**Background**

We sell workshop and greenhouse blowers online, along with replacement parts. Brushed motors come back with worn brushes, dirt inside or a shaft displaced in transit. We need an enclosed brushless DC motor with its driver inside, carrying a fan impeller directly on its shaft. Customers fit it themselves. It ships alone, without the impeller.

**Goals**

- 0.6 N m continuously at 1,500 rpm, and 1.1 N m peak.
- At most 130 W drawn from 24 V DC at the rated point.
- 10,000 running hours without maintenance.
- A blocked impeller or a reversed supply must not destroy it.
- Returned motors can be opened with hand tools to reach the electronics.
- Factory cost of at most 45 euros at 20,000 a year.

**Constraints**

- Impeller: up to 1.5 kg, balanced, shaft horizontal. Its hub has a round 14 mm bore, 43 mm long, with a set screw on a flat and an M6 screw into the shaft end. The hub starts 7 mm in front of the mounting plane.
- Fan casing: a 122 mm opening and three M6 threads, equally spaced on a 138 mm circle. The screws are driven from the motor's side.
- Behind the mounting plane: at most 90 mm deep including the socket, and a body at most 140 mm across, mounting points aside.
- Mass: at most 2.4 kg.
- Still air up to 40 C, dust and splashing water, IP54.
- Carton dropped shaft end down: 40 times the motor's weight on the tip. Fan set down with the impeller fitted: 10 g in any direction.
- Plug: keyed five-pole M12, with 24 V, ground, speed command, direction and tachometer.
- The maker is a general motor works with foundry, press, machining, moulding, winding, welding and finishing departments, and the usual suppliers of electronics, magnets and standard parts.

## Design

The rated point is 0.6 N m × 157 rad/s = 94 W at the shaft. With 130 W allowed in, I may lose 36 W, all of it inside a closed housing in 40 C air. The mechanical cases are small in service and large in transit. A 1.5 kg impeller weighs 15 N, or 147 N at 10 g. A 2 kg motor landing on its shaft puts 2 × 9.81 × 40 = 785 N on the tip.

**Torque without a gearbox**

A small fast motor with a reduction stage would save copper, but it adds gears, bearings and grease that must last 10,000 hours. I check whether direct drive is reasonable. With a rotor of 29.5 mm radius and a 22 mm core, 0.6 N m needs a shear of 0.6 / (2π × 0.0295² × 0.022) = 5 kPa at the air gap. Ferrite magnets can give that, so there is no gearbox.

Neodymium would make the rotor smaller. The brief allows 140 mm across, though, so the cost aim decides for ten ferrite arcs, 7 mm thick and 15.2 g each. An outer rotor would give more radius, but it needs a guard round a turning shell, and the winding's heat would have to leave through the centre. I put the rotor inside and the stator against the housing wall.

The stator has twelve teeth with one coil on each. Each coil has 99 turns of 0.67 mm wire. I estimate 0.108 mWb in a tooth, which over 5 × 22 mm is 0.98 T. At 785 electrical rad/s a coil gives 99 × 0.108 mWb × 785 = 8.4 V peak, so two in series stay near 16 V and leave the driver room below 24 V. With 0.33 ohm between terminals when warm, 5.2 A rms loses 1.5 × 5.2² × 0.33 = 13 W in copper. With iron, friction and driver I estimate 21 W, so 115 W in.

The magnets are bonded to a stamped core, with nibs to space them. At 1,500 rpm each pulls outward with 0.0152 × 157² × 0.026 = 10 N, which the bond carries without a band. They are 30 mm long against the 22 mm core. Their rear edges thus reach close enough to the driver board for three Hall latches to read them, and no separate sensor magnet is needed.

**Keeping half a millimetre of air**

The gap between magnet and tooth is 0.5 mm, so the stator and both bearings must share one centre line. I make the housing an open barrel with two covers. A cup with a closed back saves a joint, but then the electronics lie behind the stator, out of reach. In the barrel the bores step up from 104 to 105 to 112 mm toward the rear, so one tool turns all three in one setting. At 20,000 a year, die-cast A380 pays for its dies, and machining is left to the fits, sealing faces and holes.

The hub's 14 mm bore leads to 15 mm journals and two 6002 bearings, 44.1 mm apart. The impeller's centre is 38.3 mm in front of the first, which at 10 g carries 147 × 82.4 / 44.1 = 275 N. Bending is worst at the 14.3 mm circlip groove: 147 N × 34 mm over 287 mm³ is 17 MPa.

The drop decides how the shaft is held. A push fit could creep, so the front bearing is trapped on both sides: the outer ring between a shoulder and a bore circlip, the inner ring between a circlip and the shaft's collar. The 785 N then presses on 16 mm² of groove wall, 49 MPa. The rear bearing slides in its seat under a 50 N wave washer, so heat cannot jam the pair.

For mounting, lugs cast on the housing would be brittle in a drop and would widen the die from 126 to 156 mm. Three stamped steel plates, 2.5 mm thick, do the job instead. The six M4 screws that hold them also hold the front cover, with 16 − 2.5 − 4.5 = 9 mm of thread in the barrel.

**A closed housing that must cool**

Vents would fail in dust and splashes, so the skin does all the cooling. Its area is about 0.045 m². At 13 W/m²K, 21 W raises it 36 K, to 76 C, and I estimate the winding at about 100 C. Twelve ribs carry the stator's heat into the barrel. The core is 0.10 mm oversize and goes in with the barrel at 140 C, which opens the bore by about 0.26 mm. At 80 C the aluminium has outgrown the steel by about 0.06 mm, so 0.04 mm of grip remains at nominal size. The tolerances of bore and stamping have still to be set against it.

A 1.5 mm O-ring on each cover's spigot is squeezed 23 % by the groove, whatever the screws do. A 15 × 24 × 5 lip seal closes the shaft.

A separate driver box would need its own housing and a cable. I put a 100 mm ring board behind the stator. Its six MOSFETs and the controller press through silicone pads on the rear cover, which becomes their heat sink. The board carries winding thermistors and cuts out after 1.3 s of stall; its 10 A fuse and reverse-polarity switch are not drawn. Six brass terminals join winding and board. The connector's insert is soldered to the board and its shell screws into the cover over it, so there is no loose lead inside.

Three M3 × 50 screws run from the rear cover through the stator's yoke into the front cover. They need no flange outside the body.

**Order of assembly**

The stator is insulated, wound and shrunk into the barrel from the rear. Once it is cool, the board goes on and is soldered. The rotor, already carrying the front cover and both bearings, enters from the front between two centres, because the magnets pull it sideways. Ear plates and screws follow, then the rear cover, connector shell and tie screws. An offset rib, a dowel, a tongue and a peg let the stator, covers and board go in one way only.

For service, the connector shell and three tie screws come out, the rear cover comes off and the board lies open.

**Check against the brief**

- Torque: 0.6 N m estimated as reached; to be tested. The 1.1 N m peak isn't shown, since an estimated 1.15 N m at the driver's 12.7 A limit leaves under 5 %. The tooth's flux must be measured before release, and the current limit raised if it falls short.
- Input at most 130 W: 115 W estimated; to be tested.
- 10,000 hours: to be tested. The seal's lip on an unhardened journal is the likely limit, so the shaft must be hardened there to at least 55 HRC, as is usual where dust reaches the seal.
- Blocked impeller: the board cuts out; to be tested.
- Reversed supply: open. The switch and fuse aren't in the model yet and need a place on the board, then a test.
- Opening with hand tools: met. The shaft must be held meanwhile, since the rear bearing loses its seat, and exchanging the board means unsoldering six terminals.
- Cost: not costed, so the 45 euros are not shown; parts and labour must be priced at 20,000 a year. Ferrite, direct drive, castings and a single board serve it.
- Impeller and hub: met. The shoulder is 7 mm and the tip 50 mm in front of the mounting plane.
- Casing: met. The M4 heads reach 118 mm across in the 122 mm opening. The 10 mm head of an M6 socket screw clears the cover by 1 mm, but a 12 mm washer touches it, so the screws go in without washers.
- Depth 90 mm: met, 78.5 mm with the socket.
- Body 140 mm: met, 126 mm.
- Mass 2.4 kg: about 2.0 kg estimated; to be weighed.
- 40 C and IP54: to be tested.
- Drop on the shaft: 49 MPa at the circlip groove by calculation, against about 305 MPa yield for C45; to be tested.
- Set-down at 10 g: 3.5 kg puts 115 N on each ear, an estimated 100 MPa against 235 MPa yield; to be tested. At 20 g little margin is left, so a fan should not be posted with this motor and a heavy impeller fitted.
- Plug: met. Two contacts are rated at 12 A and three at 2 A, so the host's lead needs the matching insert.

There is no brake. On a supply that cannot take energy back, the impeller coasts down.

design.py (build123d, millimetres) builds the pieces and their assembly, and ends with product, the parts list, where each made piece names the folder of its shop programs. Its other words: bodies: what moves as one, the first standing still; joins: how the copies of a body hold; joints: a tree, each at 0 in the pose drawn; flexible: thin and springy; cables: drawn only; order: each copy with the way it comes from, and how far; show: about six seconds of the product at work; stands: false if it is held, hung or bolted down; mounted: what a wall, door or bench holds; in_place: wound, tied or threaded where it sits; carries: the load of its use; yearly: how many are made in a year; spec: the ratings, loads, sizes and flows of such a product; drives: what moves each axis; tools: tool points with their payload. Part 1 of 2:

FILE: design.py
"""Enclosed brushless DC motor, 126 x 65, with three mounting ears: 12 teeth, 10 poles, 24 V, driver inside.

The motor's own z is the depth behind the cover's front face, and its angles run clockwise as seen from
the shaft, with 90 straight down. Cup, covers, stator and shaft are drawn about that origin.
"""

import functools
import math

from build123d import *


# Ear plates and their screws
EARS = (90, 210, 330)
EAR_R, EAR_W, EAR_HOLE = 69, 18, 6.4  # close clearance for M6
PLATE_W, PLATE_T, PLATE_CORNER = 14.5, 2.5, 0.5
SCREWS, SCREW_R, SCREW_CLEAR = 6, 55.5, 4.5
SCREW_D, SCREW_PITCH, SCREW_HEAD, SCREW_HEAD_H = 4, 0.7, 7, 2.6  # M4 pan head, JIS B 1111
SCREW_L, SCREW_TAP, SCREW_DRILL = 16, 11, 14
AXIS_HEIGHT = EAR_R + EAR_W / 2

# Die castings
STOCK, MOUTH_STOCK = 0.5, 0.3  # left on machined faces; less on the cup's rims
OUTER_DRAFT, CORE_DRAFT, BOSS_DRAFT = 0.7, 1.3, 3
WALL, CAST_ROUND, LEAD_IN = 2.5, 0.8, 0.5

# Front cover
COVER_D, RIM_T, RIM_ROUND = 126, 4.5, 0.4
BOSS_FOOT, BOSS_TOP, BOSS_H = 45, 32, 4
SEAL_OD, SEAL_W, SEAL_LIP, SEAL_LIP_H = 24, 5, 17.6, 0.5
SEAL_STOP, SEAL_LEAD = 23, 0.3  # the opened shaft circlip passes the stop
SPIGOT_BORE, SPIGOT_END_Z, HUB_D = 98.4, 11.5, 38
COVER_RIB_W, COVER_RIB_Z = 2.5, 8

# Cup: a barrel, open at both ends
CUP_D, SEAM_Z, SEAM_BREAK = 117.8, 49, 0.2
TABS, TAB_W, TAB_D, TAB_Z, TAB_FOOT_Z = 11, 9.7, 123.6, 11, 14
MOUTH_Z, CUP_END_Z = RIM_T - MOUTH_STOCK, SEAM_Z + MOUTH_STOCK
FRONT_BORE, FRONT_RING_Z, REAR_BORE, REAR_BORE_Z = 104, 12, 112, 42.5  # H7, unbroken all round for the O-rings
RIBS, RIB_W, RIB_END_Z, RIB_ROOT = 12, 6, 41, 1  # they carry the stator, and every second one a screw
KEY_RIB, KEY_SHIFT, KEY_PLAY = 3, 4, 0.25  # one rib stands 4 degrees aside: the stator's tongue is 3 wider than any other bay
RIB_ANGLES = [k * 360 / RIBS + KEY_SHIFT * (k == KEY_RIB) for k in range(RIBS)]
BORE_RELIEF, BORE_RELIEF_L = 0.2, 1  # clears the first sheet's edge
DOWEL_ANGLE, DOWEL_D, DOWEL_L, DOWEL_PROUD, DOWEL_PLAY = 150, 3, 10, 2.5, 0.2  # ISO 8752, clocks the front cover
RIM_CORE_W, RIM_CORE_DEPTH, RIM_LAND = 3, 5.3, 6  # the front ring is cored out to within 6 degrees of each hole

# Both spigots seal by an O-ring, squeezed 23 % in a groove that it fills to 77 %
CORD, GROOVE_DEPTH, GROOVE_W, SPIGOT_PLAY = 1.5, 1.15, 2, 0.04
CORD_LEAD_L, CORD_LEAD = 1.2, 0.45  # 20 degrees at the mouths of the cup
FRONT_GROOVE_Z, REAR_GROOVE_Z = 7.5, 44.5

# Rear cover: it carries the rear bearing, cools the driver and comes off to reach it
BACK_Z, BACK_D, BACK_LAND = 58, 102, 0.3
FLOOR_Z = BACK_Z - WALL
BACK_BOSS_D, BACK_BOSS_Z, REAR_HUB_D, REAR_HUB_Z = 40, 61, 37.5, 46
REAR_SPIGOT_BORE, REAR_SPIGOT_Z, TONGUE_Z, TONGUE_T, TONGUE_PLAY = 105.8, 43, 39, 1.8, 0.5  # its tongue enters the key bay

# Three M3 tie screws run from the rear cover through the stator's yoke into the front cover
TIES, TIE_R, TIE_D, TIE_PITCH, TIE_L, TIE_HEAD, TIE_HEAD_H = (15, 135, 255), 48.3, 3, 0.5, 50, 6.5, 2.4
TIE_SEAT_Z, TIE_POCKET, TIE_HOLE, TIE_PASS = 55, 7.6, 3.2, 4
TIE_BOSS_D, TIE_TAP, TIE_DRILL = 6, 7.5, 8.7

# Bearings 6002-2Z and what locates them
JOURNAL_D, BEARING_OD, BEARING_W, BEARING_RING = 15, 32, 9, 20.4
JOURNAL_PRESS, SEAT_SLIDE = 0.01, 0.02  # journals m5, for bearings with C3 play
FRONT_BEARING_Z = 2.8
BORE_CLIP_T, BORE_CLIP_GROOVE, BORE_CLIP_SLOT, BORE_CLIP_EDGE = 1.2, 33.7, 1.3, 2  # DIN 472 32 x 1.2
SHAFT_CLIP_T, SHAFT_CLIP_GROOVE, SHAFT_CLIP_SLOT = 1, 14.3, 1.1  # DIN 471 15 x 1
SUPPORT_OD, SUPPORT_T = 21, 1  # DIN 988 15 x 21 x 1
SHIM_ID, SHIM_OD, SHIM_T = 22, 31.8, 0.5  # DIN 988 22 x 32 x 0.5
WAVE_ID, WAVE_OD, WAVE_T, WAVE_H = 26.4, 31.6, 0.4, 1.6  # for any bearing 32 across; free height 3.0, 50 N as fitted
BORE_CLIP_Z = FRONT_BEARING_Z + BEARING_W
FRONT_HUB_Z = BORE_CLIP_Z + BORE_CLIP_SLOT + BORE_CLIP_EDGE
SEAT_FLOOR_Z = BACK_BOSS_Z - WALL - STOCK
WAVE_Z = SEAT_FLOOR_Z - SHIM_T - WAVE_H
REAR_BEARING_Z = WAVE_Z - BEARING_W
FRONT_CLIP_Z, REAR_CLIP_Z = FRONT_BEARING_Z - SHAFT_CLIP_T, REAR_BEARING_Z - SUPPORT_T - SHAFT_CLIP_T

# Both cores are interlocked in the die, which gauges the strip and counts 43 to 45 sheets to a height of 22 +-0.25
SHEET_T, SHEETS, STACK_Z = 0.5, 44, 16
STACK = SHEETS * SHEET_T
STACK_END_Z = STACK_Z + STACK
LOCK_D, LOCK_H, LOCK_PRESS = 2, 0.3, 0.02  # half-sheared pegs, each tight in the next sheet's pit

# Stator
STATOR_OD, STATOR_BORE, SHRINK_FIT, KEY_H = 105, 60, 0.1, 1.3  # a cup at 75 C keeps 0.05 of the fit
TEETH, TOOTH_W, TOOTH_TIP_X, SLOT_FLOOR_X, SLOT_MOUTH, SLOT_CORNER = 12, 5, 31.5, 44.5, 3.2, 0.4
TOOTH_PITCH = 360 / TEETH
TOOTH_ANGLES = [(k + 0.5) * TOOTH_PITCH for k in range(TEETH)]
STATOR_LOCKS = (45, 75, 165, 195, 285, 315)
PEG_ANGLE, PEG_D, PEG_PLAY, PEG_IN, PEG_OUT = 105, 2.4, 0.2, 3, 13  # a peg of the rear insulator clocks it on the core, and the board on it

# Insulators and coils
LINER_T, LINER_PLAY, LINER_H, PLASTIC_DRAFT = 1.05, 0.05, 10.7, 0.5  # the liners' ends stay apart down to a stack of 21.4
END_T, END_D, END_RING_D, END_ROUND = 1.5, 100, 92.4, 1
CHEEK_H, CHEEK_T, INNER_CHEEK_W, OUTER_CHEEK_W = 7.5, 1.2, 13, 14
LINED = LINER_T + LINER_PLAY
COIL_IN_X, COIL_OUT_X, COIL_HALF_W = TOOTH_TIP_X + LINED, SLOT_FLOOR_X - LINED, TOOTH_W / 2 + LINED
WIRE_D, WIRE_PITCH = 0.67, 0.72  # bare, and over the enamel
COIL_COLUMNS, COIL_LAYERS = 3, (5, 6, 7, 7, 8)  # 99 turns, laid square: they leave 2.5 between two coils for a needle of 1.6
POSTS, POST_R, POST_D, POST_H, POST_HOLE = (75, 195, 345), 47.2, 5.4, 9, 1.85
RESTS, REST_T, REST_W = (15, 105, 255, 285), 0.9, 8

# Terminals: one after every second coil, U, V, W, U, V, W; the wire is fused into their hooks
PINS, PIN_R, PIN_T, PIN_PRESS = (210, 270, 330, 30, 90, 150), 47, 0.8, 0.02
PIN_FOOT_W, PIN_FOOT_L, PIN_BODY_L, PIN_L, PIN_TAIL_W, PIN_CHAMFER = 3, 3, 5, 11, 1.2, 0.3  # the foot's barbs are drawn plain
HOOK_W, HOOK_GAP, HOOK_Y, HOOK_R, HOOK_LEG = 1.6, 1, 5.8, 0.7, 2  # drawn as stamped, before the electrode closes it
PIN_W = HOOK_W + HOOK_GAP + PIN_TAIL_W
SOCKET_T, SOCKET_W, SOCKET_H = 2.8, 5.2, 4
PIN_Z = STACK_END_Z + SOCKET_H - PIN_FOOT_L

# Rotor
POLES, AIR_GAP, MAGNET_T, MAGNET_L, MAGNET_ARC, BOND = 10, 0.5, 7, 30, 33, 0.05  # ten poles of this arc cog by under 1 % of the rated torque
MAGNET_R = STATOR_BORE / 2 - AIR_GAP
ROTOR_R = MAGNET_R - MAGNET_T
NIB_W, NIB_H, ROTOR_HOLES, ROTOR_HOLE, ROTOR_HOLE_R = 0.9, 1, 5, 4, 14
KNURL_D, KNURL_PRESS, COLLAR_D = 16, 0.08, 19  # the knurl is drawn plain

# Shaft
SHAFT_D, TIP_Z, TIP_CHAMFER, SHOULDER_Z, SHOULDER_CHAMFER = 14, -52.5, 0.3, -9.5, 0.2
FLAT_ACROSS, FLAT_LIP, FLAT_ANGLE = 13, 2, 48
END_HOLE = 7
END_HOLE_DEPTH, END_THREAD, END_TAP, END_DRILL = 6, 6, 21, 25  # M6 for the impeller's screw
RELIEF_W, RELIEF_DEPTH, CENTRE_D = 1, 0.2, 4
KNURL_END_Z, SHAFT_END_Z = STACK_END_Z + 1, WAVE_Z + LEAD_IN

# Driver board, its sensors and its heat path
BOARD_D, BOARD_BORE, BOARD_T, BOARD_SCREW_HOLE, BOARD_PIN_HOLE, BOARD_NOTCH = 100, 42, 1.6, 2.5, 1.7, 5
BOARD_Z = STACK_END_Z + POST_H
BOARD_TOP_Z = BOARD_Z + BOARD_T
BRIDGE_Y, BRIDGE_PITCH, FET_PITCH, FET_H = -33, 17, 7, 1
FETS = [(k * BRIDGE_PITCH + side * FET_PITCH / 2, BRIDGE_Y, -90 * side) for k in (-1, 0, 1) for side in (-1, 1)]  # high, then low side of U, V, W
CHIP, CHIP_W = (35, 2), 7
HALL_R, HALLS = 30, (60, 180, 120)  # over the magnets' outer edge, each between the two coils of U-V, W-U and V-W, whose own fields cancel there
PTCS, PTC_R, PTC_D, PTC_L, PTC_Z = (60, 120, 180), 38, 2.3, 4, 34  # one bead in each phase, between its two coils
PTC_LEAD, PTC_PITCH, PTC_HOLE = 0.5, 2.5, 0.8
PAD_L, PAD_W, PAD_T, PAD_CORNER, PAD_SQUEEZE, PAD_RECESS = 48, 8, 3, 1.5, 0.65, 0.4  # soft gap pads, 3 W/m K
PAD_SEAT_Z = BOARD_TOP_Z + FET_H + PAD_T - PAD_SQUEEZE
SINK_POCKETS, SINK_POCKET_PITCH = 5, 10

# Connector M12 x 1 in two pieces: the insert is soldered into the board, and the shell screws into the rear cover over it
INLET_R, INLET_ANGLE, INLET_BOSS_D = 36, 90, 22
SHELL_THREAD, SHELL_PITCH, SHELL_THREAD_L, SHELL_AF, SHELL_HEX, SHELL_D, SHELL_H, SHELL_BORE = 16, 1.5, 6, 21, 4, 12, 15, 8.4
INSERT_FOOT, INSERT_D, INSERT_H, INSERT_CORD, INSERT_GROOVE_H = 11, 8, 18, 1.2, 12
CONTACT_R, CONTACT_L, CONTACT_TAIL, CONTACT_PLAY = 2.6, 7, 2.6, 0.2
CONTACTS = [("VIN", 230, 1.5), ("GND", 130, 1.5), ("PWM", 300, 1), ("DIR", 0, 1), ("FG", 60, 1)]

BASE, TOP = (Align.CENTER, Align.CENTER, Align.MIN), (Align.CENTER, Align.CENTER, Align.MAX)


def tan(degrees):
    return math.tan(math.radians(degrees))


def polar(r, degrees):
    return r * math.cos(math.radians(degrees)), r * math.sin(math.radians(degrees))


def turned(*points, rounds=None):
    """A solid of revolution about z from (radius, z) corners; rounds gives the radius at some of them, by index."""
    with BuildPart() as solid:
        with BuildSketch(Plane.XZ) as section:
            with BuildLine():
                Polyline(*points, close=True)
            make_face()
            for k, radius in (rounds or {}).items():
                fillet(section.vertices().sort_by_distance((*points[k], 0))[0], radius)
        revolve(axis=Axis.Z)
    return solid.part


def ring(bore, outside, height):
    with BuildPart() as solid:
        Cylinder(outside / 2, height, align=BASE)
        Cylinder(bore / 2, height, align=BASE, mode=Mode.SUBTRACT)
    return solid.part


def o_ring(bore, cord):
    with BuildPart() as solid:
        Torus((bore + cord) / 2, cord / 2)
    return solid.part


# ---------------------------------------------------------------- housing


def cup_radius(z):
    return CUP_D / 2 - (z - RIM_T) * tan(OUTER_DRAFT)


def rib_width(z):
    return RIB_W + 2 * (RIB_END_Z - z) * tan(CORE_DRAFT)


def key_plan(inner, outer, z, play):
    """A tongue that fills the wide bay between two ribs at depth z."""
    flanks = RIB_ANGLES[KEY_RIB - 1:KEY_RIB + 1]
    with BuildSketch() as tongue:
        Circle(outer)
        Circle(inner, mode=Mode.SUBTRACT)
        Polygon((0, 0), *[polar(2 * outer, a) for a in flanks], align=None, mode=Mode.INTERSECT)
        for a in flanks:
            Rectangle(3 * outer, rib_width(z) + 2 * play, rotation=a, mode=Mode.SUBTRACT)
        fillet(tongue.vertices(), SLOT_CORNER)
    return tongue.sketch


def cup_room():
    """What the die's rear core fills: the room inside the wall, less the twelve ribs."""
    deep, high = CUP_END_Z - FRONT_RING_Z, RIB_END_Z - FRONT_RING_Z
    wall, crest = REAR_BORE / 2 - MOUTH_STOCK, STATOR_OD / 2 - MOUTH_STOCK - high * tan(CORE_DRAFT)
    with BuildPart() as room:
        with Locations((0, 0, FRONT_RING_Z)):
            Cone(wall - deep * tan(CORE_DRAFT), wall, deep, align=BASE)
        with BuildSketch(Plane.XY.offset(FRONT_RING_Z)):
            with Locations(*[Rot(0, 0, a) * Pos(crest, 0) for a in RIB_ANGLES]):
                RectangleRounded(RIB_W + WALL, rib_width(FRONT_RING_Z), 1.2, align=(Align.MIN, Align.CENTER))
        extrude(amount=high, taper=CORE_DRAFT, mode=Mode.SUBTRACT)
        fillet([e for e in room.edges() if abs(abs((e @ 0).Z - (e @ 1).Z) - high) < 0.1 and math.hypot((e @ 0.5).X, (e @ 0.5).Y) > wall - 1], RIB_ROOT)
    return room.part


def cup_tabs():
    mouth = MOUTH_Z
    with BuildPart() as tabs:
        with BuildSketch(Plane.XY.offset(mouth)):
            with PolarLocations(CUP_D / 2, TABS):
                Rectangle(TAB_W, TAB_W + 0.4)
        extrude(amount=TAB_FOOT_Z, taper=2)
        add(turned((CUP_D / 2 - 1, mouth), (TAB_D / 2, mouth), (TAB_D / 2 - (TAB_Z - mouth) * tan(2), TAB_Z), (cup_radius(TAB_FOOT_Z) - 1, TAB_FOOT_Z + 1)), mode=Mode.INTERSECT)
    return tabs.part


@functools.cache
def cup_casting():
    mouth = FRONT_BORE / 2 - MOUTH_STOCK
    with BuildPart() as cup:
        add(turned((0, MOUTH_Z), (cup_radius(MOUTH_Z), MOUTH_Z), (cup_radius(CUP_END_Z), CUP_END_Z), (0, CUP_END_Z)))
        add(cup_tabs())
        add(cup_room(), mode=Mode.SUBTRACT)
        with Locations((0, 0, MOUTH_Z)):
            Cone(mouth, mouth - (FRONT_RING_Z - MOUTH_Z) * tan(BOSS_DRAFT), FRONT_RING_Z - MOUTH_Z, align=BASE, mode=Mode.SUBTRACT)
        # Cored slots in the front ring, and leads for the screws' holes
        lands = sorted([DOWEL_ANGLE, *(k * 360 / SCREWS for k in range(SCREWS + 1))])
        with BuildSketch(Plane.XY.offset(MOUTH_Z)):
            for start, end in zip(lands, lands[1:]):
                SlotArc(Edge.make_circle(SCREW_R, start_angle=start + RIM_LAND, end_angle=end - RIM_LAND), RIM_CORE_W)
            with PolarLocations(SCREW_R, SCREWS):
                Circle(RIM_CORE_W / 2)
        extrude(amount=RIM_CORE_DEPTH, taper=BOSS_DRAFT + 1, mode=Mode.SUBTRACT)
        fillet(cup.edges(Select.LAST).group_by(Axis.Z)[-1], CAST_ROUND)
    return cup.part


def make_cup():
    front, seat, rear, edge = FRONT_BORE / 2, STATOR_OD / 2, REAR_BORE / 2, cup_radius(SEAM_Z)
    with BuildPart() as cup:
        add(cup_casting())
        # Both rims; the three bores, which are turned in one setting
        add(turned(
            (0, 0), (COVER_D, 0), (COVER_D, RIM_T), (front + CORD_LEAD, RIM_T), (front, RIM_T + CORD_LEAD_L), (front, STACK_Z),
            (seat + BORE_RELIEF, STACK_Z), (seat + BORE_RELIEF, STACK_Z + BORE_RELIEF_L / 2), (seat, STACK_Z + BORE_RELIEF_L), (seat, RIB_END_Z - 2 * LEAD_IN),
            (seat + LEAD_IN, RIB_END_Z), (seat + LEAD_IN, REAR_BORE_Z), (rear, REAR_BORE_Z), (rear, SEAM_Z - CORD_LEAD_L), (rear + CORD_LEAD, SEAM_Z),
            (edge - SEAM_BREAK, SEAM_Z), (edge + SEAM_BREAK, SEAM_Z - 2 * SEAM_BREAK), (COVER_D, BACK_Z), (0, BACK_Z)), mode=Mode.SUBTRACT)
        with Locations((0, 0, RIM_T)), PolarLocations(SCREW_R, SCREWS):
            Cylinder(SCREW_D / 2, SCREW_TAP, align=BASE, mode=Mode.SUBTRACT)
            Cylinder((SCREW_D - SCREW_PITCH) / 2, SCREW_DRILL, align=BASE, mode=Mode.SUBTRACT)
        with Locations((*polar(SCREW_R, DOWEL_ANGLE), RIM_T)):
            Cylinder(DOWEL_D / 2, DOWEL_L - DOWEL_PROUD, align=BASE, mode=Mode.SUBTRACT)
    return cup.part


@functools.cache
def cover_casting():
    back, spigot, seat, hole = RIM_T + STOCK, FRONT_BORE / 2 + 0.3, BEARING_OD / 2 - 0.3, SEAL_STOP / 2 - 0.4
    lean, stop = tan(BOSS_DRAFT), SEAL_W - BOSS_H - STOCK
    with BuildPart() as cover:
        add(turned(
            (SEAL_OD / 2 - 0.3, -BOSS_H), (BOSS_TOP / 2, -BOSS_H), (BOSS_FOOT / 2, 0), (COVER_D / 2 - 0.1, 0), (COVER_D / 2 + 0.05, back),
            # Spigot, web and bearing hub
            (spigot + 0.3, back), (spigot, SPIGOT_END_Z), (SPIGOT_BORE / 2, SPIGOT_END_Z), (SPIGOT_BORE / 2 - (SPIGOT_END_Z - WALL) * lean, WALL),
            (HUB_D / 2 + (FRONT_HUB_Z - WALL) * lean, WALL), (HUB_D / 2, FRONT_HUB_Z), (seat, FRONT_HUB_Z),
            (seat - (FRONT_HUB_Z - FRONT_BEARING_Z) * lean, FRONT_BEARING_Z + STOCK), (hole + 0.1, FRONT_BEARING_Z + STOCK), (hole - 0.1, stop), (SEAL_OD / 2 - 0.6, stop),
            rounds={3: RIM_ROUND, 5: STOCK, 8: CAST_ROUND, 9: 2 * CAST_ROUND, 12: CAST_ROUND}))
        # Six ribs from the hub to the spigot
        with BuildPart():
            for k in range(SCREWS):
                with BuildSketch(Plane.YZ.rotated((0, 0, k * 360 / SCREWS)).offset(SEAL_OD / 2)) as rib:
                    with Locations((0, WALL)):
                        Trapezoid(COVER_RIB_W + 0.3, COVER_RIB_Z, 90 - BOSS_DRAFT, align=(Align.CENTER, Align.MIN))
                        Rectangle(COVER_RIB_W + 3, 1, align=(Align.CENTER, Align.MAX))
                    fillet(rib.vertices().sort_by_distance((0, WALL, 0))[:2], CAST_ROUND)
                extrude(amount=FRONT_BORE / 2)
            add(turned((HUB_D / 2 - 1, 0), (spigot - 2, 0), (spigot - 2, RIM_T), (HUB_D / 2 - 1, COVER_RIB_Z)), mode=Mode.INTERSECT)
        # Bosses of the tie screws
        with Locations(*[(*polar(TIE_R, a), WALL - 1) for a in TIES]):
            Cone(TIE_BOSS_D / 2 + (SPIGOT_END_Z - WALL) * lean, TIE_BOSS_D / 2, SPIGOT_END_Z - WALL + 1, align=BASE)
        with PolarLocations(SCREW_R, SCREWS):
            Cone(SCREW_CLEAR / 2 + back * lean, SCREW_CLEAR / 2, back, align=BASE, mode=Mode.SUBTRACT)
    return cover.part


def make_front_cover():
    spigot, seat, seal = (FRONT_BORE - SPIGOT_PLAY) / 2, BEARING_OD / 2, SEAL_OD / 2
    groove_end = BORE_CLIP_Z + BORE_CLIP_SLOT
    with BuildPart() as cover:
        add(cover_casting())
        # Rim's seat, spigot and O-ring groove
        add(turned((spigot, RIM_T), (COVER_D, RIM_T), (COVER_D, SPIGOT_END_Z), (spigot - LEAD_IN, SPIGOT_END_Z), (spigot, SPIGOT_END_Z - LEAD_IN)), mode=Mode.SUBTRACT)
        with Locations((0, 0, FRONT_GROOVE_Z)):
            add(ring(FRONT_BORE - 2 * GROOVE_DEPTH, COVER_D, GROOVE_W), mode=Mode.SUBTRACT)
        # Seal seat, bearing seat and circlip groove
        add(turned(
            (0, -BOSS_H), (seal + SEAL_LEAD, -BOSS_H), (seal, SEAL_LEAD - BOSS_H), (seal, SEAL_W - BOSS_H), (SEAL_STOP / 2, SEAL_W - BOSS_H), (SEAL_STOP / 2, FRONT_BEARING_Z),
            (seat, FRONT_BEARING_Z), (seat, BORE_CLIP_Z), (BORE_CLIP_GROOVE / 2, BORE_CLIP_Z), (BORE_CLIP_GROOVE / 2, groove_end), (seat, groove_end),
            (seat, FRONT_HUB_Z - LEAD_IN), (seat + LEAD_IN, FRONT_HUB_Z), (0, FRONT_HUB_Z)), mode=Mode.SUBTRACT)
        # Blind holes for the tie screws and the dowel
        with Locations(*[(*polar(TIE_R, a), SPIGOT_END_Z) for a in TIES]):
            Cylinder(TIE_D / 2, TIE_TAP, align=TOP, mode=Mode.SUBTRACT)
            Cylinder((TIE_D - TIE_PITCH) / 2, TIE_DRILL, align=TOP, mode=Mode.SUBTRACT)
        with Locations((*polar(SCREW_R, DOWEL_ANGLE), RIM_T)):
            Cylinder((DOWEL_D + DOWEL_PLAY) / 2, DOWEL_PROUD + LEAD_IN, align=TOP, mode=Mode.SUBTRACT)
    return cover.part


@functools.cache
def rear_cover_casting():
    # Apart from its chamfer and the seam
    edge, face, spigot, inside, seat = cup_radius(SEAM_Z), SEAM_Z - STOCK, REAR_BORE / 2 + MOUTH_STOCK, REAR_SPIGOT_BORE / 2, BEARING_OD / 2 - MOUTH_STOCK
    lean, slope = tan(BOSS_DRAFT), (edge - BACK_D / 2) / (BACK_Z - SEAM_Z - BACK_LAND)
    toe, heel = BACK_D / 2 + WALL * (slope - math.hypot(1, slope)), inside - (FLOOR_Z - REAR_SPIGOT_Z) * lean
    boss, seat_floor = BACK_BOSS_D / 2, SEAT_FLOOR_Z - STOCK
    with BuildPart() as cover:
        add(turned(
            (0, BACK_BOSS_Z), (boss, BACK_BOSS_Z), (boss + (BACK_BOSS_Z - BACK_Z) * lean, BACK_Z), (BACK_D / 2, BACK_Z), (edge, SEAM_Z + BACK_LAND), (edge + 0.02, face),
            (spigot + 0.2, face), (spigot, REAR_SPIGOT_Z), (inside, REAR_SPIGOT_Z), (heel, FLOOR_Z - (heel - toe) / slope), (toe, FLOOR_Z),
            (REAR_HUB_D / 2 + (FLOOR_Z - REAR_HUB_Z) * lean, FLOOR_Z), (REAR_HUB_D / 2, REAR_HUB_Z), (seat, REAR_HUB_Z), (seat - (seat_floor - REAR_HUB_Z) * lean, seat_floor),
            (SHIM_ID / 2 + 1, seat_floor), (SHIM_ID / 2, BACK_BOSS_Z - WALL), (0, BACK_BOSS_Z - WALL),
            rounds={2: STOCK, 6: STOCK, 9: CAST_ROUND, 10: CAST_ROUND, 11: 2 * CAST_ROUND, 14: CAST_ROUND}))
        with BuildSketch(Plane.XY.offset(REAR_SPIGOT_Z)):
            add(key_plan(inside + 0.1, inside + 0.1 + TONGUE_T, TONGUE_Z, TONGUE_PLAY))
        extrude(amount=TONGUE_Z - REAR_SPIGOT_Z, taper=BOSS_DRAFT)
        # Raised seats of the two thermal pads, cored from behind between cooling ribs
        for spot, length, pockets in (((0, BRIDGE_Y), PAD_L, SINK_POCKETS), (CHIP, PAD_W, 1)):
            with BuildSketch(Plane.XY.offset(PAD_SEAT_Z - PAD_RECESS)), Locations(spot):
                RectangleRounded(length + 4, PAD_W + 4, PAD_CORNER + 2)
            extrude(amount=FLOOR_Z - PAD_SEAT_Z + 1, taper=-2 * BOSS_DRAFT)
            fillet([e for e in cover.edges(Select.NEW) if abs(e.center().Z - FLOOR_Z) < 0.01], CAST_ROUND)
            with BuildSketch(Plane.XY.offset(PAD_SEAT_Z - PAD_RECESS)), Locations(spot):
                RectangleRounded(length + 0.6, PAD_W + 0.6, PAD_CORNER + 0.3)
            extrude(amount=PAD_RECESS, taper=15, mode=Mode.SUBTRACT)
            with BuildSketch(Plane.XY.offset(BACK_Z)), Locations(spot), GridLocations(SINK_POCKET_PITCH, 0, pockets, 1):
                RectangleRounded(SINK_POCKET_PITCH - 2, PAD_W, 2)
            extrude(amount=PAD_SEAT_Z + WALL - BACK_Z, taper=2 * BOSS_DRAFT, mode=Mode.SUBTRACT)
            fillet([e for e in cover.edges(Select.LAST) if abs(e.center().Z - PAD_SEAT_Z - WALL) < 0.01], CAST_ROUND)
        # Pockets for the tie screws' heads
        pocket = TIE_POCKET / 2
        with BuildPart():
            with Locations(*[(*polar(TIE_R, a), TIE_SEAT_Z - WALL) for a in TIES]):
                Cone(pocket + 1.5, pocket + 2.2, 2 * WALL, align=BASE)
            add(turned((0, SEAM_Z), (edge - 1, SEAM_Z), (BACK_D / 2 - 1, BACK_Z), (0, BACK_Z)), mode=Mode.INTERSECT)
        with Locations(*[polar(TIE_R, a) for a in TIES]):
            add(turned((0, TIE_SEAT_Z), (pocket, TIE_SEAT_Z), (pocket + 0.3, BACK_Z), (0, BACK_Z), rounds={1: STOCK}), mode=Mode.SUBTRACT)
        # Boss of the connector with its cored hole
        land, cored = INLET_BOSS_D / 2, (SHELL_THREAD - SHELL_PITCH) / 2 - 0.4
        with Locations(polar(INLET_R, INLET_ANGLE)):
            add(turned((0, BACK_Z), (land + 1.2, BACK_Z), (land + 0.3, BACK_Z + 0.9), (land, BACK_BOSS_Z), (0, BACK_BOSS_Z)))
            add(turned((0, BACK_Z - 1), (cored - 0.3, BACK_Z - 1), (cored, BACK_BOSS_Z), (0, BACK_BOSS_Z), rounds={1: CAST_ROUND}), mode=Mode.SUBTRACT)
    return cover.part


def make_rear_cover():
    spigot, seat = (REAR_BORE - SPIGOT_PLAY) / 2, (BEARING_OD + SEAT_SLIDE) / 2
    with BuildPart() as cover:
        add(rear_cover_casting())
        # Rim, spigot, O-ring groove and bearing seat, turned in one setting
        add(turned((spigot, SEAM_Z), (COVER_D, SEAM_Z), (COVER_D, REAR_SPIGOT_Z), (spigot - LEAD_IN, REAR_SPIGOT_Z), (spigot, REAR_SPIGOT_Z + LEAD_IN)), mode=Mode.SUBTRACT)
        with Locations((0, 0, REAR_GROOVE_Z)):
            add(ring(REAR_BORE - 2 * GROOVE_DEPTH, COVER_D, GROOVE_W), mode=Mode.SUBTRACT)
        add(turned((0, REAR_HUB_Z), (seat + LEAD_IN, REAR_HUB_Z), (seat, REAR_HUB_Z + LEAD_IN), (seat, SEAT_FLOOR_Z), (0, SEAT_FLOOR_Z)), mode=Mode.SUBTRACT)
        with Locations(*[(*polar(TIE_R, a), TIE_SEAT_Z) for a in TIES]):
            Cylinder(TIE_HOLE / 2, WALL, align=TOP, mode=Mode.SUBTRACT)
        with Locations((*polar(INLET_R, INLET_ANGLE), FLOOR_Z)):
            Cylinder(SHELL_THREAD / 2, BACK_BOSS_Z - FLOOR_Z, align=BASE, mode=Mode.SUBTRACT)
    return cover.part


def make_ear_plate():
    """Drawn with the motor's axis at the origin and the ear along +x."""
    half = 180 / SCREWS
    with BuildPart() as plate:
        with BuildSketch() as flat:
            SlotArc(Edge.make_circle(SCREW_R, start_angle=-half, end_angle=half), PLATE_W)
            with Locations((SCREW_R, 0)):
                Rectangle(EAR_R - SCREW_R, EAR_W, align=(Align.MIN, Align.CENTER))
            with Locations((EAR_R, 0)):
                Circle(EAR_W / 2)
            fillet([v for v in flat.vertices() if abs(abs(v.Y) - EAR_W / 2) < 0.01 and v.X < EAR_R - 1], PLATE_CORNER)
            with Locations((EAR_R, 0)):
                Circle(EAR_HOLE / 2, mode=Mode.SUBTRACT)
            with Locations(polar(SCREW_R, -half), polar(SCREW_R, half)):
                Circle(SCREW_CLEAR / 2, mode=Mode.SUBTRACT)
        extrude(amount=PLATE_T)
    return plate.part


# ---------------------------------------------------------------- stator


def slot_plan(inset):
    """One slot between the teeth at 0 and at one pitch, drawn in from the steel by inset."""
    tip, floor, flank, half = TOOTH_TIP_X + inset, SLOT_FLOOR_X - inset, TOOTH_W / 2 + inset, TOOTH_PITCH / 2
    side = [Vector(tip, flank), Vector(floor, flank)]
    other = [Vector(p.X, -p.Y).rotate(Axis.Z, TOOTH_PITCH) for p in side[::-1]]
    with BuildSketch() as slot:
        Polygon((tip, tip * tan(half)), *side, (floor, floor * tan(half)), *other, align=None)
        fillet([slot.vertices().sort_by_distance(p)[0] for p in side + other], SLOT_CORNER)
    return slot.sketch


def slot_mouth(width):
    with BuildSketch() as mouth:
        with Locations(polar(STATOR_BORE / 2 - 1, TOOTH_PITCH / 2)):
            Rectangle(7, width, rotation=TOOTH_PITCH / 2, align=(Align.MIN, Align.CENTER))
    return mouth.sketch


def tie_notches(width):
    """Open outward, for the tie screws to pass."""
    with BuildSketch() as notches:
        with Locations(*[Rot(0, 0, a) * Pos(TIE_R + width / 2, 0) for a in TIES]):
            SlotCenterToCenter(width, width)
    return notches.sketch


def make_stator_lamination():
    """Its pegs point to the front."""
    outer = (STATOR_OD + SHRINK_FIT) / 2
    slot, mouth = slot_plan(0), slot_mouth(SLOT_MOUTH)
    with BuildPart() as sheet:
        with BuildSketch():
            Circle(outer)
            add(key_plan(outer - KEY_H, outer + KEY_H, STACK_Z, KEY_PLAY))
            Circle(STATOR_BORE / 2, mode=Mode.SUBTRACT)
            with PolarLocations(0, TEETH, TOOTH_ANGLES[0]):
                add(slot, mode=Mode.SUBTRACT)
                add(mouth, mode=Mode.SUBTRACT)
            with Locations(*[polar(TIE_R, a) for a in TIES]):
                Circle(TIE_PASS / 2, mode=Mode.SUBTRACT)
            with Locations(polar(POST_R, PEG_ANGLE)):
                Circle((PEG_D + PEG_PLAY) / 2, mode=Mode.SUBTRACT)
        extrude(amount=SHEET_T)
        with Locations(*[polar(TIE_R, a) for a in STATOR_LOCKS]):
            Cylinder((LOCK_D + LOCK_PRESS) / 2, LOCK_H, align=TOP)
            with Locations((0, 0, SHEET_T)):
                Cylinder(LOCK_D / 2, LOCK_H, align=TOP, mode=Mode.SUBTRACT)
    return sheet.part


@functools.cache
def insulator_frame():
    """End ring, tooth covers and cheeks above z = 0, the stack's face; twelve slot liners below it."""
    steel, room, mouth = slot_plan(LINER_PLAY), slot_plan(LINED), slot_mouth(SLOT_MOUTH + 1)
    with BuildPart() as tooth:
        with BuildSketch(Plane.YZ.offset(COIL_IN_X - CHEEK_T / 2)) as cover:
            Rectangle(2 * COIL_HALF_W, END_T, align=(Align.CENTER, Align.MIN))
            fillet(cover.vertices().group_by(Axis.Y)[-1], END_ROUND)
        extrude(amount=COIL_OUT_X - COIL_IN_X + CHEEK_T)
        with BuildSketch():
            with Locations((COIL_IN_X - CHEEK_T / 2, 0)):
                RectangleRounded(CHEEK_T, INNER_CHEEK_W, 0.4)
            with Locations((COIL_OUT_X + CHEEK_T / 2, 0)):
                RectangleRounded(CHEEK_T, OUTER_CHEEK_W, 0.4)
        extrude(amount=CHEEK_H, taper=2 * PLASTIC_DRAFT)
        with BuildSketch():
            add(steel)
            add(room, mode=Mode.SUBTRACT)
            add(mouth, mode=Mode.SUBTRACT)
        extrude(amount=-LINER_H, taper=PLASTIC_DRAFT)
    with BuildPart() as frame:
        with BuildSketch():
            Circle(END_RING_D / 2)
            RegularPolygon(COIL_OUT_X, TEETH, major_radius=False, mode=Mode.SUBTRACT)
        extrude(amount=END_T)
        with PolarLocations(0, TEETH, TOOTH_ANGLES[0]):
            add(tooth.part)
    return frame.part


def make_front_insulator():
    """It fits in any of its twelve positions."""
    with BuildPart() as insulator:
        add(insulator_frame())
    return insulator.part


def make_rear_insulator():
    sockets = [Rot(0, 0, a) * Pos(PIN_R, 0) for a in PINS]
    with BuildPart() as insulator:
        add(insulator_frame())
        with BuildSketch():
            Circle(END_D / 2)
            Circle(END_RING_D / 2, mode=Mode.SUBTRACT)
            add(tie_notches(TIE_PASS), mode=Mode.SUBTRACT)
        extrude(amount=END_T)
        # Posts for the board, each webbed to its cheek, and the peg that enters the core on one side and the board on the other
        with BuildSketch(), Locations(*[Rot(0, 0, a) * Pos(COIL_OUT_X + CHEEK_T / 2, 0) for a in POSTS]):
            Rectangle(2 * CHEEK_T, POST_D - CHEEK_T, align=(Align.MIN, Align.CENTER))
        extrude(amount=CHEEK_H, taper=2 * PLASTIC_DRAFT)
        with Locations(*[polar(POST_R, a) for a in POSTS]):
            Cone(POST_D / 2, POST_D / 2 - POST_H * tan(PLASTIC_DRAFT), POST_H, align=BASE)
            with Locations((0, 0, END_T + 1)):
                Cone(POST_HOLE / 2, POST_HOLE / 2 + 0.06, POST_H - END_T - 1, align=BASE, mode=Mode.SUBTRACT)
        with Locations(polar(POST_R, PEG_ANGLE)):
            tip, peg = PEG_D / 2 - LEAD_IN, PEG_D / 2
            add(turned((0, -PEG_IN), (tip, -PEG_IN), (peg - 0.03, 1 - PEG_IN), (peg, 0), (peg - 0.11, PEG_OUT - 1), (tip, PEG_OUT), (0, PEG_OUT)))
        # Rests, which take the push of the thermal pads and the plug off the solder
        with BuildSketch(Plane.XY.offset(CHEEK_H)):
            with Locations(*[Rot(0, 0, a) * Pos(COIL_IN_X - CHEEK_T / 2, 0) for a in RESTS]):
                RectangleRounded(REST_T, REST_W, 0.3)
        extrude(amount=POST_H - CHEEK_H, taper=2 * PLASTIC_DRAFT)
        # Sockets for the terminals' feet
        with BuildSketch(), Locations(*sockets):
            RectangleRounded(SOCKET_T, SOCKET_W, 0.6)
        extrude(amount=SOCKET_H, taper=2 * PLASTIC_DRAFT)
        with BuildSketch(Plane.XY.offset(SOCKET_H)), Locations(*sockets):
            Rectangle(PIN_T - PIN_PRESS, PIN_FOOT_W - PIN_PRESS)
        extrude(amount=-PIN_FOOT_L, mode=Mode.SUBTRACT)
    return insulator.part


def make_coil():
    """The turns on one tooth, wound along z; x is across the tooth and y along the stack."""
    step = COIL_COLUMNS * WIRE_PITCH
    with BuildPart() as coil:
        for k, layers in enumerate(COIL_LAYERS):
            build = layers * WIRE_PITCH
            with BuildSketch(Plane.XY.offset(k * step)):
                RectangleRounded(2 * (COIL_HALF_W + build), STACK + 2 * (END_T + build), END_ROUND + build)
            columns = extrude(amount=step, mode=Mode.PRIVATE)
            add(columns.fillet(WIRE_PITCH / 2, columns.edges().filter_by(Axis.Z, reverse=True)))
        with BuildSketch():
            RectangleRounded(2 * COIL_HALF_W, STACK + 2 * END_T, END_ROUND)
        extrude(amount=len(COIL_LAYERS) * step, mode=Mode.SUBTRACT)
    return coil.part


def terminal_outline(tang_end):
    """The flat, from the foot round by the solder tail to the tang, which ends at that length."""
    foot, half, c = PIN_FOOT_W / 2, PIN_W / 2, PIN_CHAMFER
    tail, tang = half - PIN_TAIL_W, HOOK_W - half
    return [(foot - c, 0), (foot, c), (foot, PIN_FOOT_L), (half, PIN_FOOT_L), (half, PIN_L - c), (half - c, PIN_L), (tail + c, PIN_L), (tail, PIN_L - c), (tail, PIN_BODY_L),
            (tang, PIN_BODY_L), (tang, tang_end), (-half, tang_end), (-half, PIN_FOOT_L), (-foot, PIN_FOOT_L), (-foot, c), (c - foot, 0)]


def make_terminal_pin():
    """It lies along y, with the hook folded over toward +z."""
    with BuildPart() as pin:
        with BuildSketch():
            Polygon(*terminal_outline(HOOK_Y), align=None)
        extrude(amount=PIN_T)
        with BuildSketch(Plane.YZ.offset(-PIN_W / 2)), Locations((HOOK_Y, PIN_T + HOOK_R)):
            Circle(PIN_T + HOOK_R)
            Circle(HOOK_R, mode=Mode.SUBTRACT)
            Rectangle(PIN_L, PIN_L, align=(Align.MAX, Align.CENTER), mode=Mode.SUBTRACT)
            with Locations((0, HOOK_R)):
                Rectangle(HOOK_LEG, PIN_T, align=(Align.MAX, Align.MIN))
        extrude(amount=HOOK_W)
    return pin.part


# ---------------------------------------------------------------- rotor


def shaft_outline():
    """(radius, z) from the tip to the rear end."""
    out, journal, knurl, collar = SHAFT_D / 2, (JOURNAL_D + JOURNAL_PRESS) / 2, KNURL_D / 2, COLLAR_D / 2
    return [
        (out - TIP_CHAMFER, TIP_Z), (out, TIP_Z + TIP_CHAMFER), (out, SHOULDER_Z), (journal - SHOULDER_CHAMFER, SHOULDER_Z), (journal, SHOULDER_Z + SHOULDER_CHAMFER),
        # Collar, knurled seat and rear journal
        (journal, BORE_CLIP_Z), (collar, BORE_CLIP_Z), (collar, STACK_Z), (knurl, STACK_Z), (knurl, STACK_END_Z), (journal, KNURL_END_Z),
        (journal, SHAFT_END_Z - LEAD_IN), (journal - LEAD_IN, SHAFT_END_Z)]


def make_shaft():
    """The flat faces +x."""
    with BuildPart() as shaft:
        add(turned((0, TIP_Z), *shaft_outline(), (0, SHAFT_END_Z)))
        # Reliefs on both sides of the collar, circlip grooves and centre hole
        for z, d, wide in ((BORE_CLIP_Z - RELIEF_W, JOURNAL_D - 2 * RELIEF_DEPTH, RELIEF_W), (STACK_Z, KNURL_D - 2 * RELIEF_DEPTH, RELIEF_W),
                           (FRONT_BEARING_Z - SHAFT_CLIP_SLOT, SHAFT_CLIP_GROOVE, SHAFT_CLIP_SLOT), (REAR_CLIP_Z, SHAFT_CLIP_GROOVE, SHAFT_CLIP_SLOT)):
            with Locations((0, 0, z)):
                add(ring(d, COLLAR_D, wide), mode=Mode.SUBTRACT)
        add(turned((0, SHAFT_END_Z - CENTRE_D / 2 / tan(30)), (CENTRE_D / 2, SHAFT_END_Z), (0, SHAFT_END_Z)), mode=Mode.SUBTRACT)
        with Locations((FLAT_ACROSS - SHAFT_D / 2, 0, TIP_Z + FLAT_LIP)):
            Box(SHAFT_D, SHAFT_D, SHOULDER_Z - TIP_Z - FLAT_LIP, align=(Align.MIN, Align.CENTER, Align.MIN), mode=Mode.SUBTRACT)
        with Locations((0, 0, TIP_Z)):
            for d, depth in ((END_HOLE, END_HOLE_DEPTH), (END_THREAD, END_TAP), (END_THREAD - 1, END_DRILL)):
                Cylinder(d / 2, depth, align=BASE, mode=Mode.SUBTRACT)
            Cone((END_HOLE + TIP_CHAMFER) / 2, 0, (END_HOLE + TIP_CHAMFER) / 2 / tan(30), align=BASE, mode=Mode.SUBTRACT)
    return shaft.part


def make_rotor_lamination():
    """Its pegs point to the rear."""
    with BuildPart() as sheet:
        with BuildSketch():
            Circle(ROTOR_R - BOND)
            with PolarLocations(ROTOR_R, POLES, start_angle=180 / POLES):
                RectangleRounded(2 * NIB_H, NIB_W, SLOT_CORNER)  # nibs that space the magnets
            with PolarLocations(ROTOR_HOLE_R, ROTOR_HOLES):
                Circle(ROTOR_HOLE / 2, mode=Mode.SUBTRACT)  # take the pilots and the balancing putty
            Circle((KNURL_D - KNURL_PRESS) / 2, mode=Mode.SUBTRACT)
        extrude(amount=SHEET_T)
        with PolarLocations(ROTOR_HOLE_R, ROTOR_HOLES, start_angle=180 / ROTOR_HOLES):
            Cylinder(LOCK_D / 2, LOCK_H, align=BASE, mode=Mode.SUBTRACT)
            with Locations((0, 0, SHEET_T)):
                Cylinder((LOCK_D + LOCK_PRESS) / 2, LOCK_H, align=BASE)
    return sheet.part


def make_magnet():
    with BuildPart() as magnet:
        with BuildSketch() as arc:
            Circle(MAGNET_R)
            Circle(ROTOR_R, mode=Mode.SUBTRACT)
            Polygon((0, 0), polar(2 * MAGNET_R, -MAGNET_ARC / 2), polar(2 * MAGNET_R, MAGNET_ARC / 2), align=None, mode=Mode.INTERSECT)
            chamfer(arc.vertices().group_by(Axis.X)[-1], 1)  # widens the gap at the pole's edges, against cogging
        extrude(amount=MAGNET_L)
        chamfer(magnet.edges().filter_by(GeomType.CIRCLE).group_by(SortBy.RADIUS)[-1], LEAD_IN)  # leads into the stator's bore
    return magnet.part


# ---------------------------------------------------------------- driver


def contact_spots():
    """Where the connector's contacts enter the board."""
    x, y = polar(INLET_R, INLET_ANGLE)
    return [(x + polar(CONTACT_R, angle)[0], y + polar(CONTACT_R, angle)[1]) for _, angle, _ in CONTACTS]


def tail_spots():
    """Where the terminals' tails enter the board."""
    return [tuple(Vector(PIN_R, (PIN_W - PIN_TAIL_W) / 2).rotate(Axis.Z, a))[:2] for a in PINS]


def ptc_spots(angle):
    return [polar(PTC_R + side * PTC_PITCH / 2, angle) for side in (-1, 1)]


def board_plan():
    with BuildSketch() as plan:
        Circle(BOARD_D / 2)
        add(tie_notches(BOARD_NOTCH), mode=Mode.SUBTRACT)
        Circle(BOARD_BORE / 2, mode=Mode.SUBTRACT)
        with Locations(polar(POST_R, PEG_ANGLE)):
            Circle((PEG_D + PEG_PLAY) / 2, mode=Mode.SUBTRACT)
    return plan.sketch


def make_driver_board():
    with BuildPart() as board:
        with BuildSketch():
            add(board_plan())
            with Locations(*[polar(POST_R, a) for a in POSTS]):
                Circle(BOARD_SCREW_HOLE / 2, mode=Mode.SUBTRACT)
            with Locations(*tail_spots()):
                Circle(BOARD_PIN_HOLE / 2, mode=Mode.SUBTRACT)
            with Locations(*[spot for a in PTCS for spot in ptc_spots(a)]):
                Circle(PTC_HOLE / 2, mode=Mode.SUBTRACT)
            for spot, (_, _, d) in zip(contact_spots(), CONTACTS):
                with Locations(spot):
                    Circle((d + CONTACT_PLAY) / 2, mode=Mode.SUBTRACT)
        extrude(amount=BOARD_T)
    return board.part


def make_thermal_pad():
    with BuildPart() as pad:
        with BuildSketch():
            RectangleRounded(PAD_L, PAD_W, PAD_CORNER)
        extrude(amount=PAD_T)
    return pad.part


def make_controller_pad():
    with BuildPart() as pad:
        with BuildSketch():
            RectangleRounded(PAD_W, PAD_W, PAD_CORNER)
        extrude(amount=PAD_T)
    return pad.part


def make_controller():
    """QFN-48."""
    with BuildPart() as chip:
        Box(CHIP_W, CHIP_W, FET_H, align=BASE)
    return chip.part


def make_thermistor():
    """The bead's tip is at z = 0, and the leads end just above the board."""
    length = BOARD_TOP_Z + 1 - PTC_Z
    with BuildPart() as sensor:
        with BuildSketch():
            SlotCenterToCenter(PTC_PITCH - PTC_LEAD * 2, PTC_D)
        extrude(amount=PTC_L)
        fillet(sensor.edges().group_by(Axis.Z)[0], PTC_D / 2 - 0.2)
        with GridLocations(PTC_PITCH, 0, 2, 1), Locations((0, 0, PTC_L / 2)):
            Cylinder(PTC_LEAD / 2, length - PTC_L / 2, align=BASE)
    return sensor.part


def make_mosfet():
    """SON 5 x 6."""
    with BuildPart() as fet:
        Box(5.8, 5, FET_H, align=BASE)
        with GridLocations(5.6, 1.27, 2, 4):
            Box(0.6, 0.4, 0.2, align=BASE)
    return fet.part


def make_hall_sensor():
    """SOT-23."""
    with BuildPart() as hall:
        Box(1.3, 2.9, 1.1, align=BASE)
        with Locations((-0.9, -0.95), (-0.9, 0.95), (0.9, 0)):
            Box(0.6, 0.4, 0.5, align=BASE)
    return hall.part


# ---------------------------------------------------------------- bought parts


def make_screw():
    r, head = SCREW_D / 2, SCREW_HEAD / 2
    with BuildPart() as screw:
        add(turned((0, -SCREW_L), (r - 0.4, -SCREW_L), (r, 0.4 - SCREW_L), (r, 0), (head, 0), (head, SCREW_HEAD_H - 0.4), (head / 2, SCREW_HEAD_H), (0, SCREW_HEAD_H), rounds={5: 0.9, 6: 5}))
        for plane in (Plane.XZ, Plane.YZ):  # cross recess
            with BuildSketch(plane):
                Polygon((-0.6, 0.4), (0.6, 0.4), (2.5, SCREW_HEAD_H), (-2.5, SCREW_HEAD_H), align=None)
            extrude(amount=0.35, both=True, mode=Mode.SUBTRACT)
    return screw.part


def make_tie_screw():
    """The head has a groove under it for its O-ring."""
    r, head = TIE_D / 2, TIE_HEAD / 2
    with BuildPart() as screw:
        add(turned((0, -TIE_L), (r - 0.35, -TIE_L), (r, 0.35 - TIE_L), (r, 0.75), (r + 1.25, 0.75), (r + 1.25, 0), (head, 0), (head, TIE_HEAD_H), (0, TIE_HEAD_H), rounds={7: 1.2}))
        with BuildSketch(Plane.XY.offset(TIE_HEAD_H)):
            RegularPolygon(1, 6, major_radius=False)
        extrude(amount=-1.4, mode=Mode.SUBTRACT)
    return screw.part


def make_tie_screw_seal():
    return o_ring(TIE_D, 1)


def make_front_o_ring():
    """As stretched into its groove."""
    return o_ring(FRONT_BORE - 2 * GROOVE_DEPTH, CORD)


def make_rear_o_ring():
    """As stretched into its groove."""
    return o_ring(REAR_BORE - 2 * GROOVE_DEPTH, CORD)


def make_dowel():
    with BuildPart() as pin:
        Cylinder(DOWEL_D / 2, DOWEL_L, align=BASE)
        chamfer(pin.edges().filter_by(GeomType.CIRCLE), 0.3)
        Cylinder(DOWEL_D / 2 - 0.6, DOWEL_L, align=BASE, mode=Mode.SUBTRACT)
        Box(0.36, DOWEL_D, DOWEL_L, align=(Align.CENTER, Align.MAX, Align.MIN), mode=Mode.SUBTRACT)
    return pin.part


def make_board_screw():
    with BuildPart() as screw:
        add(turned((0, -6.5), (0.2, -6.5), (1.1, -4.74), (1.1, 0), (2.1, 0), (2.1, 1.06), (1.4, 1.83), (0, 1.83)))
        with Locations((0, 0, 0.8)):
            Box(2.2, 0.5, 2, align=BASE, mode=Mode.SUBTRACT)
            Box(0.5, 2.2, 2, align=BASE, mode=Mode.SUBTRACT)
    return screw.part

def make_bearing_inner_ring():
    r, w = JOURNAL_D / 2, BEARING_W
    with BuildPart() as race:
        add(turned((r, 0.3), (r + 0.3, 0), (BEARING_RING / 2, 0), (BEARING_RING / 2, w), (r + 0.3, w), (r, w - 0.3)))
    return race.part


def make_bearing_outer_ring():
    """With its two shields, which lie 0.3 under the faces."""
    r, lip, shield, w = BEARING_OD / 2, BEARING_OD / 2 - 2.2, BEARING_RING / 2 + 0.1, BEARING_W
    with BuildPart() as race:
        add(turned((shield, 0.3), (lip, 0.3), (lip, 0), (r - 0.3, 0), (r, 0.3), (r, w - 0.3), (r - 0.3, w), (lip, w), (lip, w - 0.3), (shield, w - 0.3)))
    return race.part


def make_shaft_seal():
    """Air side on z = 0, with the dust lip standing out of it."""
    r, out, w = JOURNAL_D / 2, SEAL_OD / 2, SEAL_W
    with BuildPart() as seal:
        add(turned(
            (r, -SEAL_LIP_H), (SEAL_LIP / 2 - 0.6, -SEAL_LIP_H), (SEAL_LIP / 2, 0), (out - 0.3, 0), (out, 0.3), (out, w - 0.4), (out - 0.3, w), (out - 1.2, w), (out - 1.2, 1.4),
            (r + 1.7, 1.4), (r + 1.7, w - 0.5), (r + 1, w - 0.3), (r, w - 1.4), (r + 0.8, 1.2), (r, -0.2)))
    return seal.part


def make_wave_washer():
    wave = (WAVE_H - WAVE_T) / 2
    rims = [Edge.make_spline([(*polar(d / 2, a), wave + wave * math.cos(math.radians(3 * a))) for a in range(0, 360, 10)], periodic=True) for d in (WAVE_ID, WAVE_OD)]
    with BuildPart() as washer:
        extrude(Face.make_surface_from_curves(*rims), amount=WAVE_T, dir=(0, 0, 1))
    return washer.part


def make_seat_shim():
    with BuildPart() as shim:
        add(ring(SHIM_ID, SHIM_OD, SHIM_T))
    return shim.part


def make_support_washer():
    with BuildPart() as washer:
        add(ring(JOURNAL_D + 0.1, SUPPORT_OD, SUPPORT_T))
    return washer.part


def make_shaft_circlip():
    inner, lug, band, hole, wide, gap = SHAFT_CLIP_GROOVE / 2, 3.6, 2.2, 1.7, 3.4, 3.3
    across = (gap + wide) / 2
    with BuildPart() as clip:
        with BuildSketch() as flat:
            with Locations((0, 0.2 * band)):
                Circle(inner + 0.8 * band)
            with Locations((-across, -0.6 * inner), (across, -0.6 * inner)):
                Rectangle(wide, inner + lug, align=(Align.CENTER, Align.MAX))
            Circle(inner + lug, mode=Mode.INTERSECT)
            Circle(inner, mode=Mode.SUBTRACT)
            Rectangle(gap, inner + 2 * lug, align=(Align.CENTER, Align.MAX), mode=Mode.SUBTRACT)
            fillet(flat.vertices(), 0.15 * band)
            down = math.sqrt((inner + lug - hole) ** 2 - across**2)
            with Locations((-across, -down), (across, -down)):
                Circle(hole / 2, mode=Mode.SUBTRACT)  # for the pliers
        extrude(amount=SHAFT_CLIP_T)
    return clip.part


def make_bore_circlip():
    outer, lug, band, hole, gap = BORE_CLIP_GROOVE / 2, 5.4, 3.2, 2.5, 6.6
    reach, across = outer - lug + hole, gap / 2 + hole
    turn = math.asin(across / reach)
    with BuildPart() as clip:
        with BuildSketch() as flat:
            Circle(outer + band)
            with Locations((0, -0.2 * band)):
                Circle(outer - 0.8 * band, mode=Mode.SUBTRACT)
            with Locations(Rot(0, 0, math.degrees(turn))), Locations((-gap / 4, -outer)):
                Rectangle(2 * hole + gap / 2, 2 * lug)
            mirror(about=Plane.YZ)
            Circle(outer, mode=Mode.INTERSECT)
            Rectangle(gap, 2 * outer, align=(Align.CENTER, Align.MAX), mode=Mode.SUBTRACT)
            fillet(flat.vertices(), 0.2 * band)
            with Locations(*[(side * across, -reach * math.cos(turn)) for side in (-1, 1)]):
                Circle(hole / 2, mode=Mode.SUBTRACT)  # for the pliers
        extrude(amount=BORE_CLIP_T)
    return clip.part


def make_connector_insert():
    """It stands on the board at z = 0."""
    r, root, foot = INSERT_D / 2, SHELL_BORE / 2 - 0.8 * INSERT_CORD, INSERT_FOOT / 2
    low, high = INSERT_GROOVE_H - 0.7 * INSERT_CORD, INSERT_GROOVE_H + 0.7 * INSERT_CORD
    with BuildPart() as insert:
        add(turned((0, 0), (foot, 0), (foot, 2), (r, 3.5), (r, low), (root, low), (root, high), (r, high), (r, INSERT_H - LEAD_IN), (r - LEAD_IN, INSERT_H), (0, INSERT_H)))
        for _, angle, d in CONTACTS:
            with Locations(polar(CONTACT_R, angle)):
                Cylinder(d / 2, CONTACT_TAIL, align=TOP)
                with Locations((0, 0, INSERT_H)):
                    Cylinder(d / 2, CONTACT_L, align=BASE)
        with Locations((0.4 - CONTACT_R, 0, INSERT_H)):
            Box(1.6, 1, CONTACT_L, align=BASE)  # the key
    return insert.part


def make_insert_seal():
    return o_ring(SHELL_BORE - 1.6 * INSERT_CORD, INSERT_CORD)


def make_connector_shell():
    """Its hexagon bears on z = 0."""
    thread, nose, bore = SHELL_THREAD / 2, SHELL_D / 2, SHELL_BORE / 2
    with BuildPart() as shell:
        with BuildSketch():
            RegularPolygon(SHELL_AF / 2, 6, major_radius=False)
        extrude(amount=SHELL_HEX)
        add(ring(SHELL_THREAD, SHELL_THREAD + 2 * GROOVE_W, GROOVE_DEPTH), mode=Mode.SUBTRACT)
        add(turned((0, -SHELL_THREAD_L), (thread - 0.8, -SHELL_THREAD_L), (thread, 0.8 - SHELL_THREAD_L), (thread, SHELL_HEX), (nose, SHELL_HEX), (nose, SHELL_H - LEAD_IN), (nose - LEAD_IN, SHELL_H), (0, SHELL_H)))
        add(turned((0, -SHELL_THREAD_L), (bore + 1, -SHELL_THREAD_L), (bore, 2.5 - SHELL_THREAD_L), (bore, SHELL_H), (0, SHELL_H)), mode=Mode.SUBTRACT)
    return shell.part


def make_shell_seal():
    return o_ring(SHELL_THREAD + GROOVE_W - CORD, CORD)


# ---------------------------------------------------------------- places and wiring

MOTOR = Location((0, 0, AXIS_HEIGHT), (-90, 0, 0))
FLIP = Rot(180, 0, 0)


def at(z, angle=0, r=0):
    """A place in the motor: at depth z, turned by angle, r from the axis."""
    return MOTOR * Rot(0, 0, angle) * Pos(r, 0, z)


def through(place, point, way):
    """A cable's point and direction, given at a place."""
    spot = (place * Pos(*point)).position
    return ["housing", list(spot), list(((place * Pos(Vector(point) + Vector(way))).position - spot).normalized())]


def coil_end(slot, side, above):
    """Where the wire leaves the coil on one side (1 or -1) of a slot, beside the outer cheek and above the stack's rear face."""
    build = END_ROUND + COIL_LAYERS[-1] * WIRE_PITCH
    y = COIL_HALF_W - END_ROUND + math.sqrt(build**2 - (above - END_T + END_ROUND) ** 2)
    return at(STACK_END_Z + above, slot + side * TOOTH_PITCH / 2), (COIL_OUT_X - WIRE_PITCH, -side * y, 0)


def magnet_wire(*points):
    return {"d": WIRE_D, "finish": "copper", "through": list(points)}


def coil_link(slot):
    """From one coil of a pair to the other, behind the needle's path."""
    bow = through(at(STACK_END_Z + SOCKET_H, slot, COIL_OUT_X + 2 * CHEEK_T), (0, 0, 0), (0, 1, 0))
    return magnet_wire(through(*coil_end(slot, -1, SOCKET_H), (1, 0.3, 0)), bow, through(*coil_end(slot, 1, SOCKET_H), (-1, 0.3, 0)))


def coil_lead(slot, side):
    """From a coil round the terminal's edge into its hook."""
    place, x, above = at(PIN_Z + HOOK_Y + HOOK_R - WIRE_D / 2, slot, PIN_R), PIN_T / 2 + HOOK_R, SOCKET_H + 1
    bow = through(place, (x - 1.5, side * (PIN_W / 2 + 1.6), -0.5), (1, 0, 0.2))
    edge = through(place, (x, side * PIN_W / 2, 0), (0, -side, 0))
    return magnet_wire(through(*coil_end(slot, side, above), (1, 0, 0.2)), bow, edge, through(place, (x, (HOOK_W - PIN_W) / 2, 0), (0, -side, 0)))


def many(name, count):
    return [f"{name}-{k + 1}" for k in range(count)]


def put(*copies, way, travel):
    """A step of the assembly; way is 1 from the rear and -1 from the front."""
    return {"put": list(copies), "from": [0, way, 0], "travel": travel}


if __name__ == "__main__":
    ear_plate, screw, board_screw, pin = make_ear_plate(), make_screw(), make_board_screw(), make_terminal_pin()
    stator_sheet, rotor_sheet, coil, magnet = make_stator_lamination(), make_rotor_lamination(), make_coil(), make_magnet()
    inner_ring, outer_ring, mosfet, hall = make_bearing_inner_ring(), make_bearing_outer_ring(), make_mosfet(), make_hall_sensor()
    tie_screw, tie_seal, shaft_clip, thermistor = make_tie_screw(), make_tie_screw_seal(), make_shaft_circlip(), make_thermistor()
    middle, inlet = STACK_Z + STACK / 2, Pos(polar(INLET_R, INLET_ANGLE))
    assembly = Compound(children=[
        MOTOR * make_cup(),  # Cup-1
        MOTOR * make_front_cover(),  # Front cover-1
        MOTOR * make_rear_cover(),  # Rear cover-1
        at(FRONT_GROOVE_Z + GROOVE_W / 2) * make_front_o_ring(),  # Front O-ring-1
        at(REAR_GROOVE_Z + GROOVE_W / 2) * make_rear_o_ring(),  # Rear O-ring-1
        at(RIM_T - DOWEL_PROUD, DOWEL_ANGLE, SCREW_R) * make_dowel(),  # Dowel-1
        *[at(-PLATE_T, a) * ear_plate for a in EARS],  # Ear plate
        *[at(-PLATE_T, k * 360 / SCREWS, SCREW_R) * Rot(0, 0, 60) * FLIP * screw for k in range(SCREWS)],  # Screw
        *[at(TIE_SEAT_Z, a, TIE_R) * tie_screw for a in TIES],  # Tie screw
        *[at(TIE_SEAT_Z + 0.25, a, TIE_R) * tie_seal for a in TIES],  # Tie screw seal
        at(0, FLAT_ANGLE) * make_shaft(),  # Shaft-1
        at(-BOSS_H) * make_shaft_seal(),  # Shaft seal-1
        *[at(z) * inner_ring for z in (FRONT_BEARING_Z, REAR_BEARING_Z)],  # Bearing inner ring
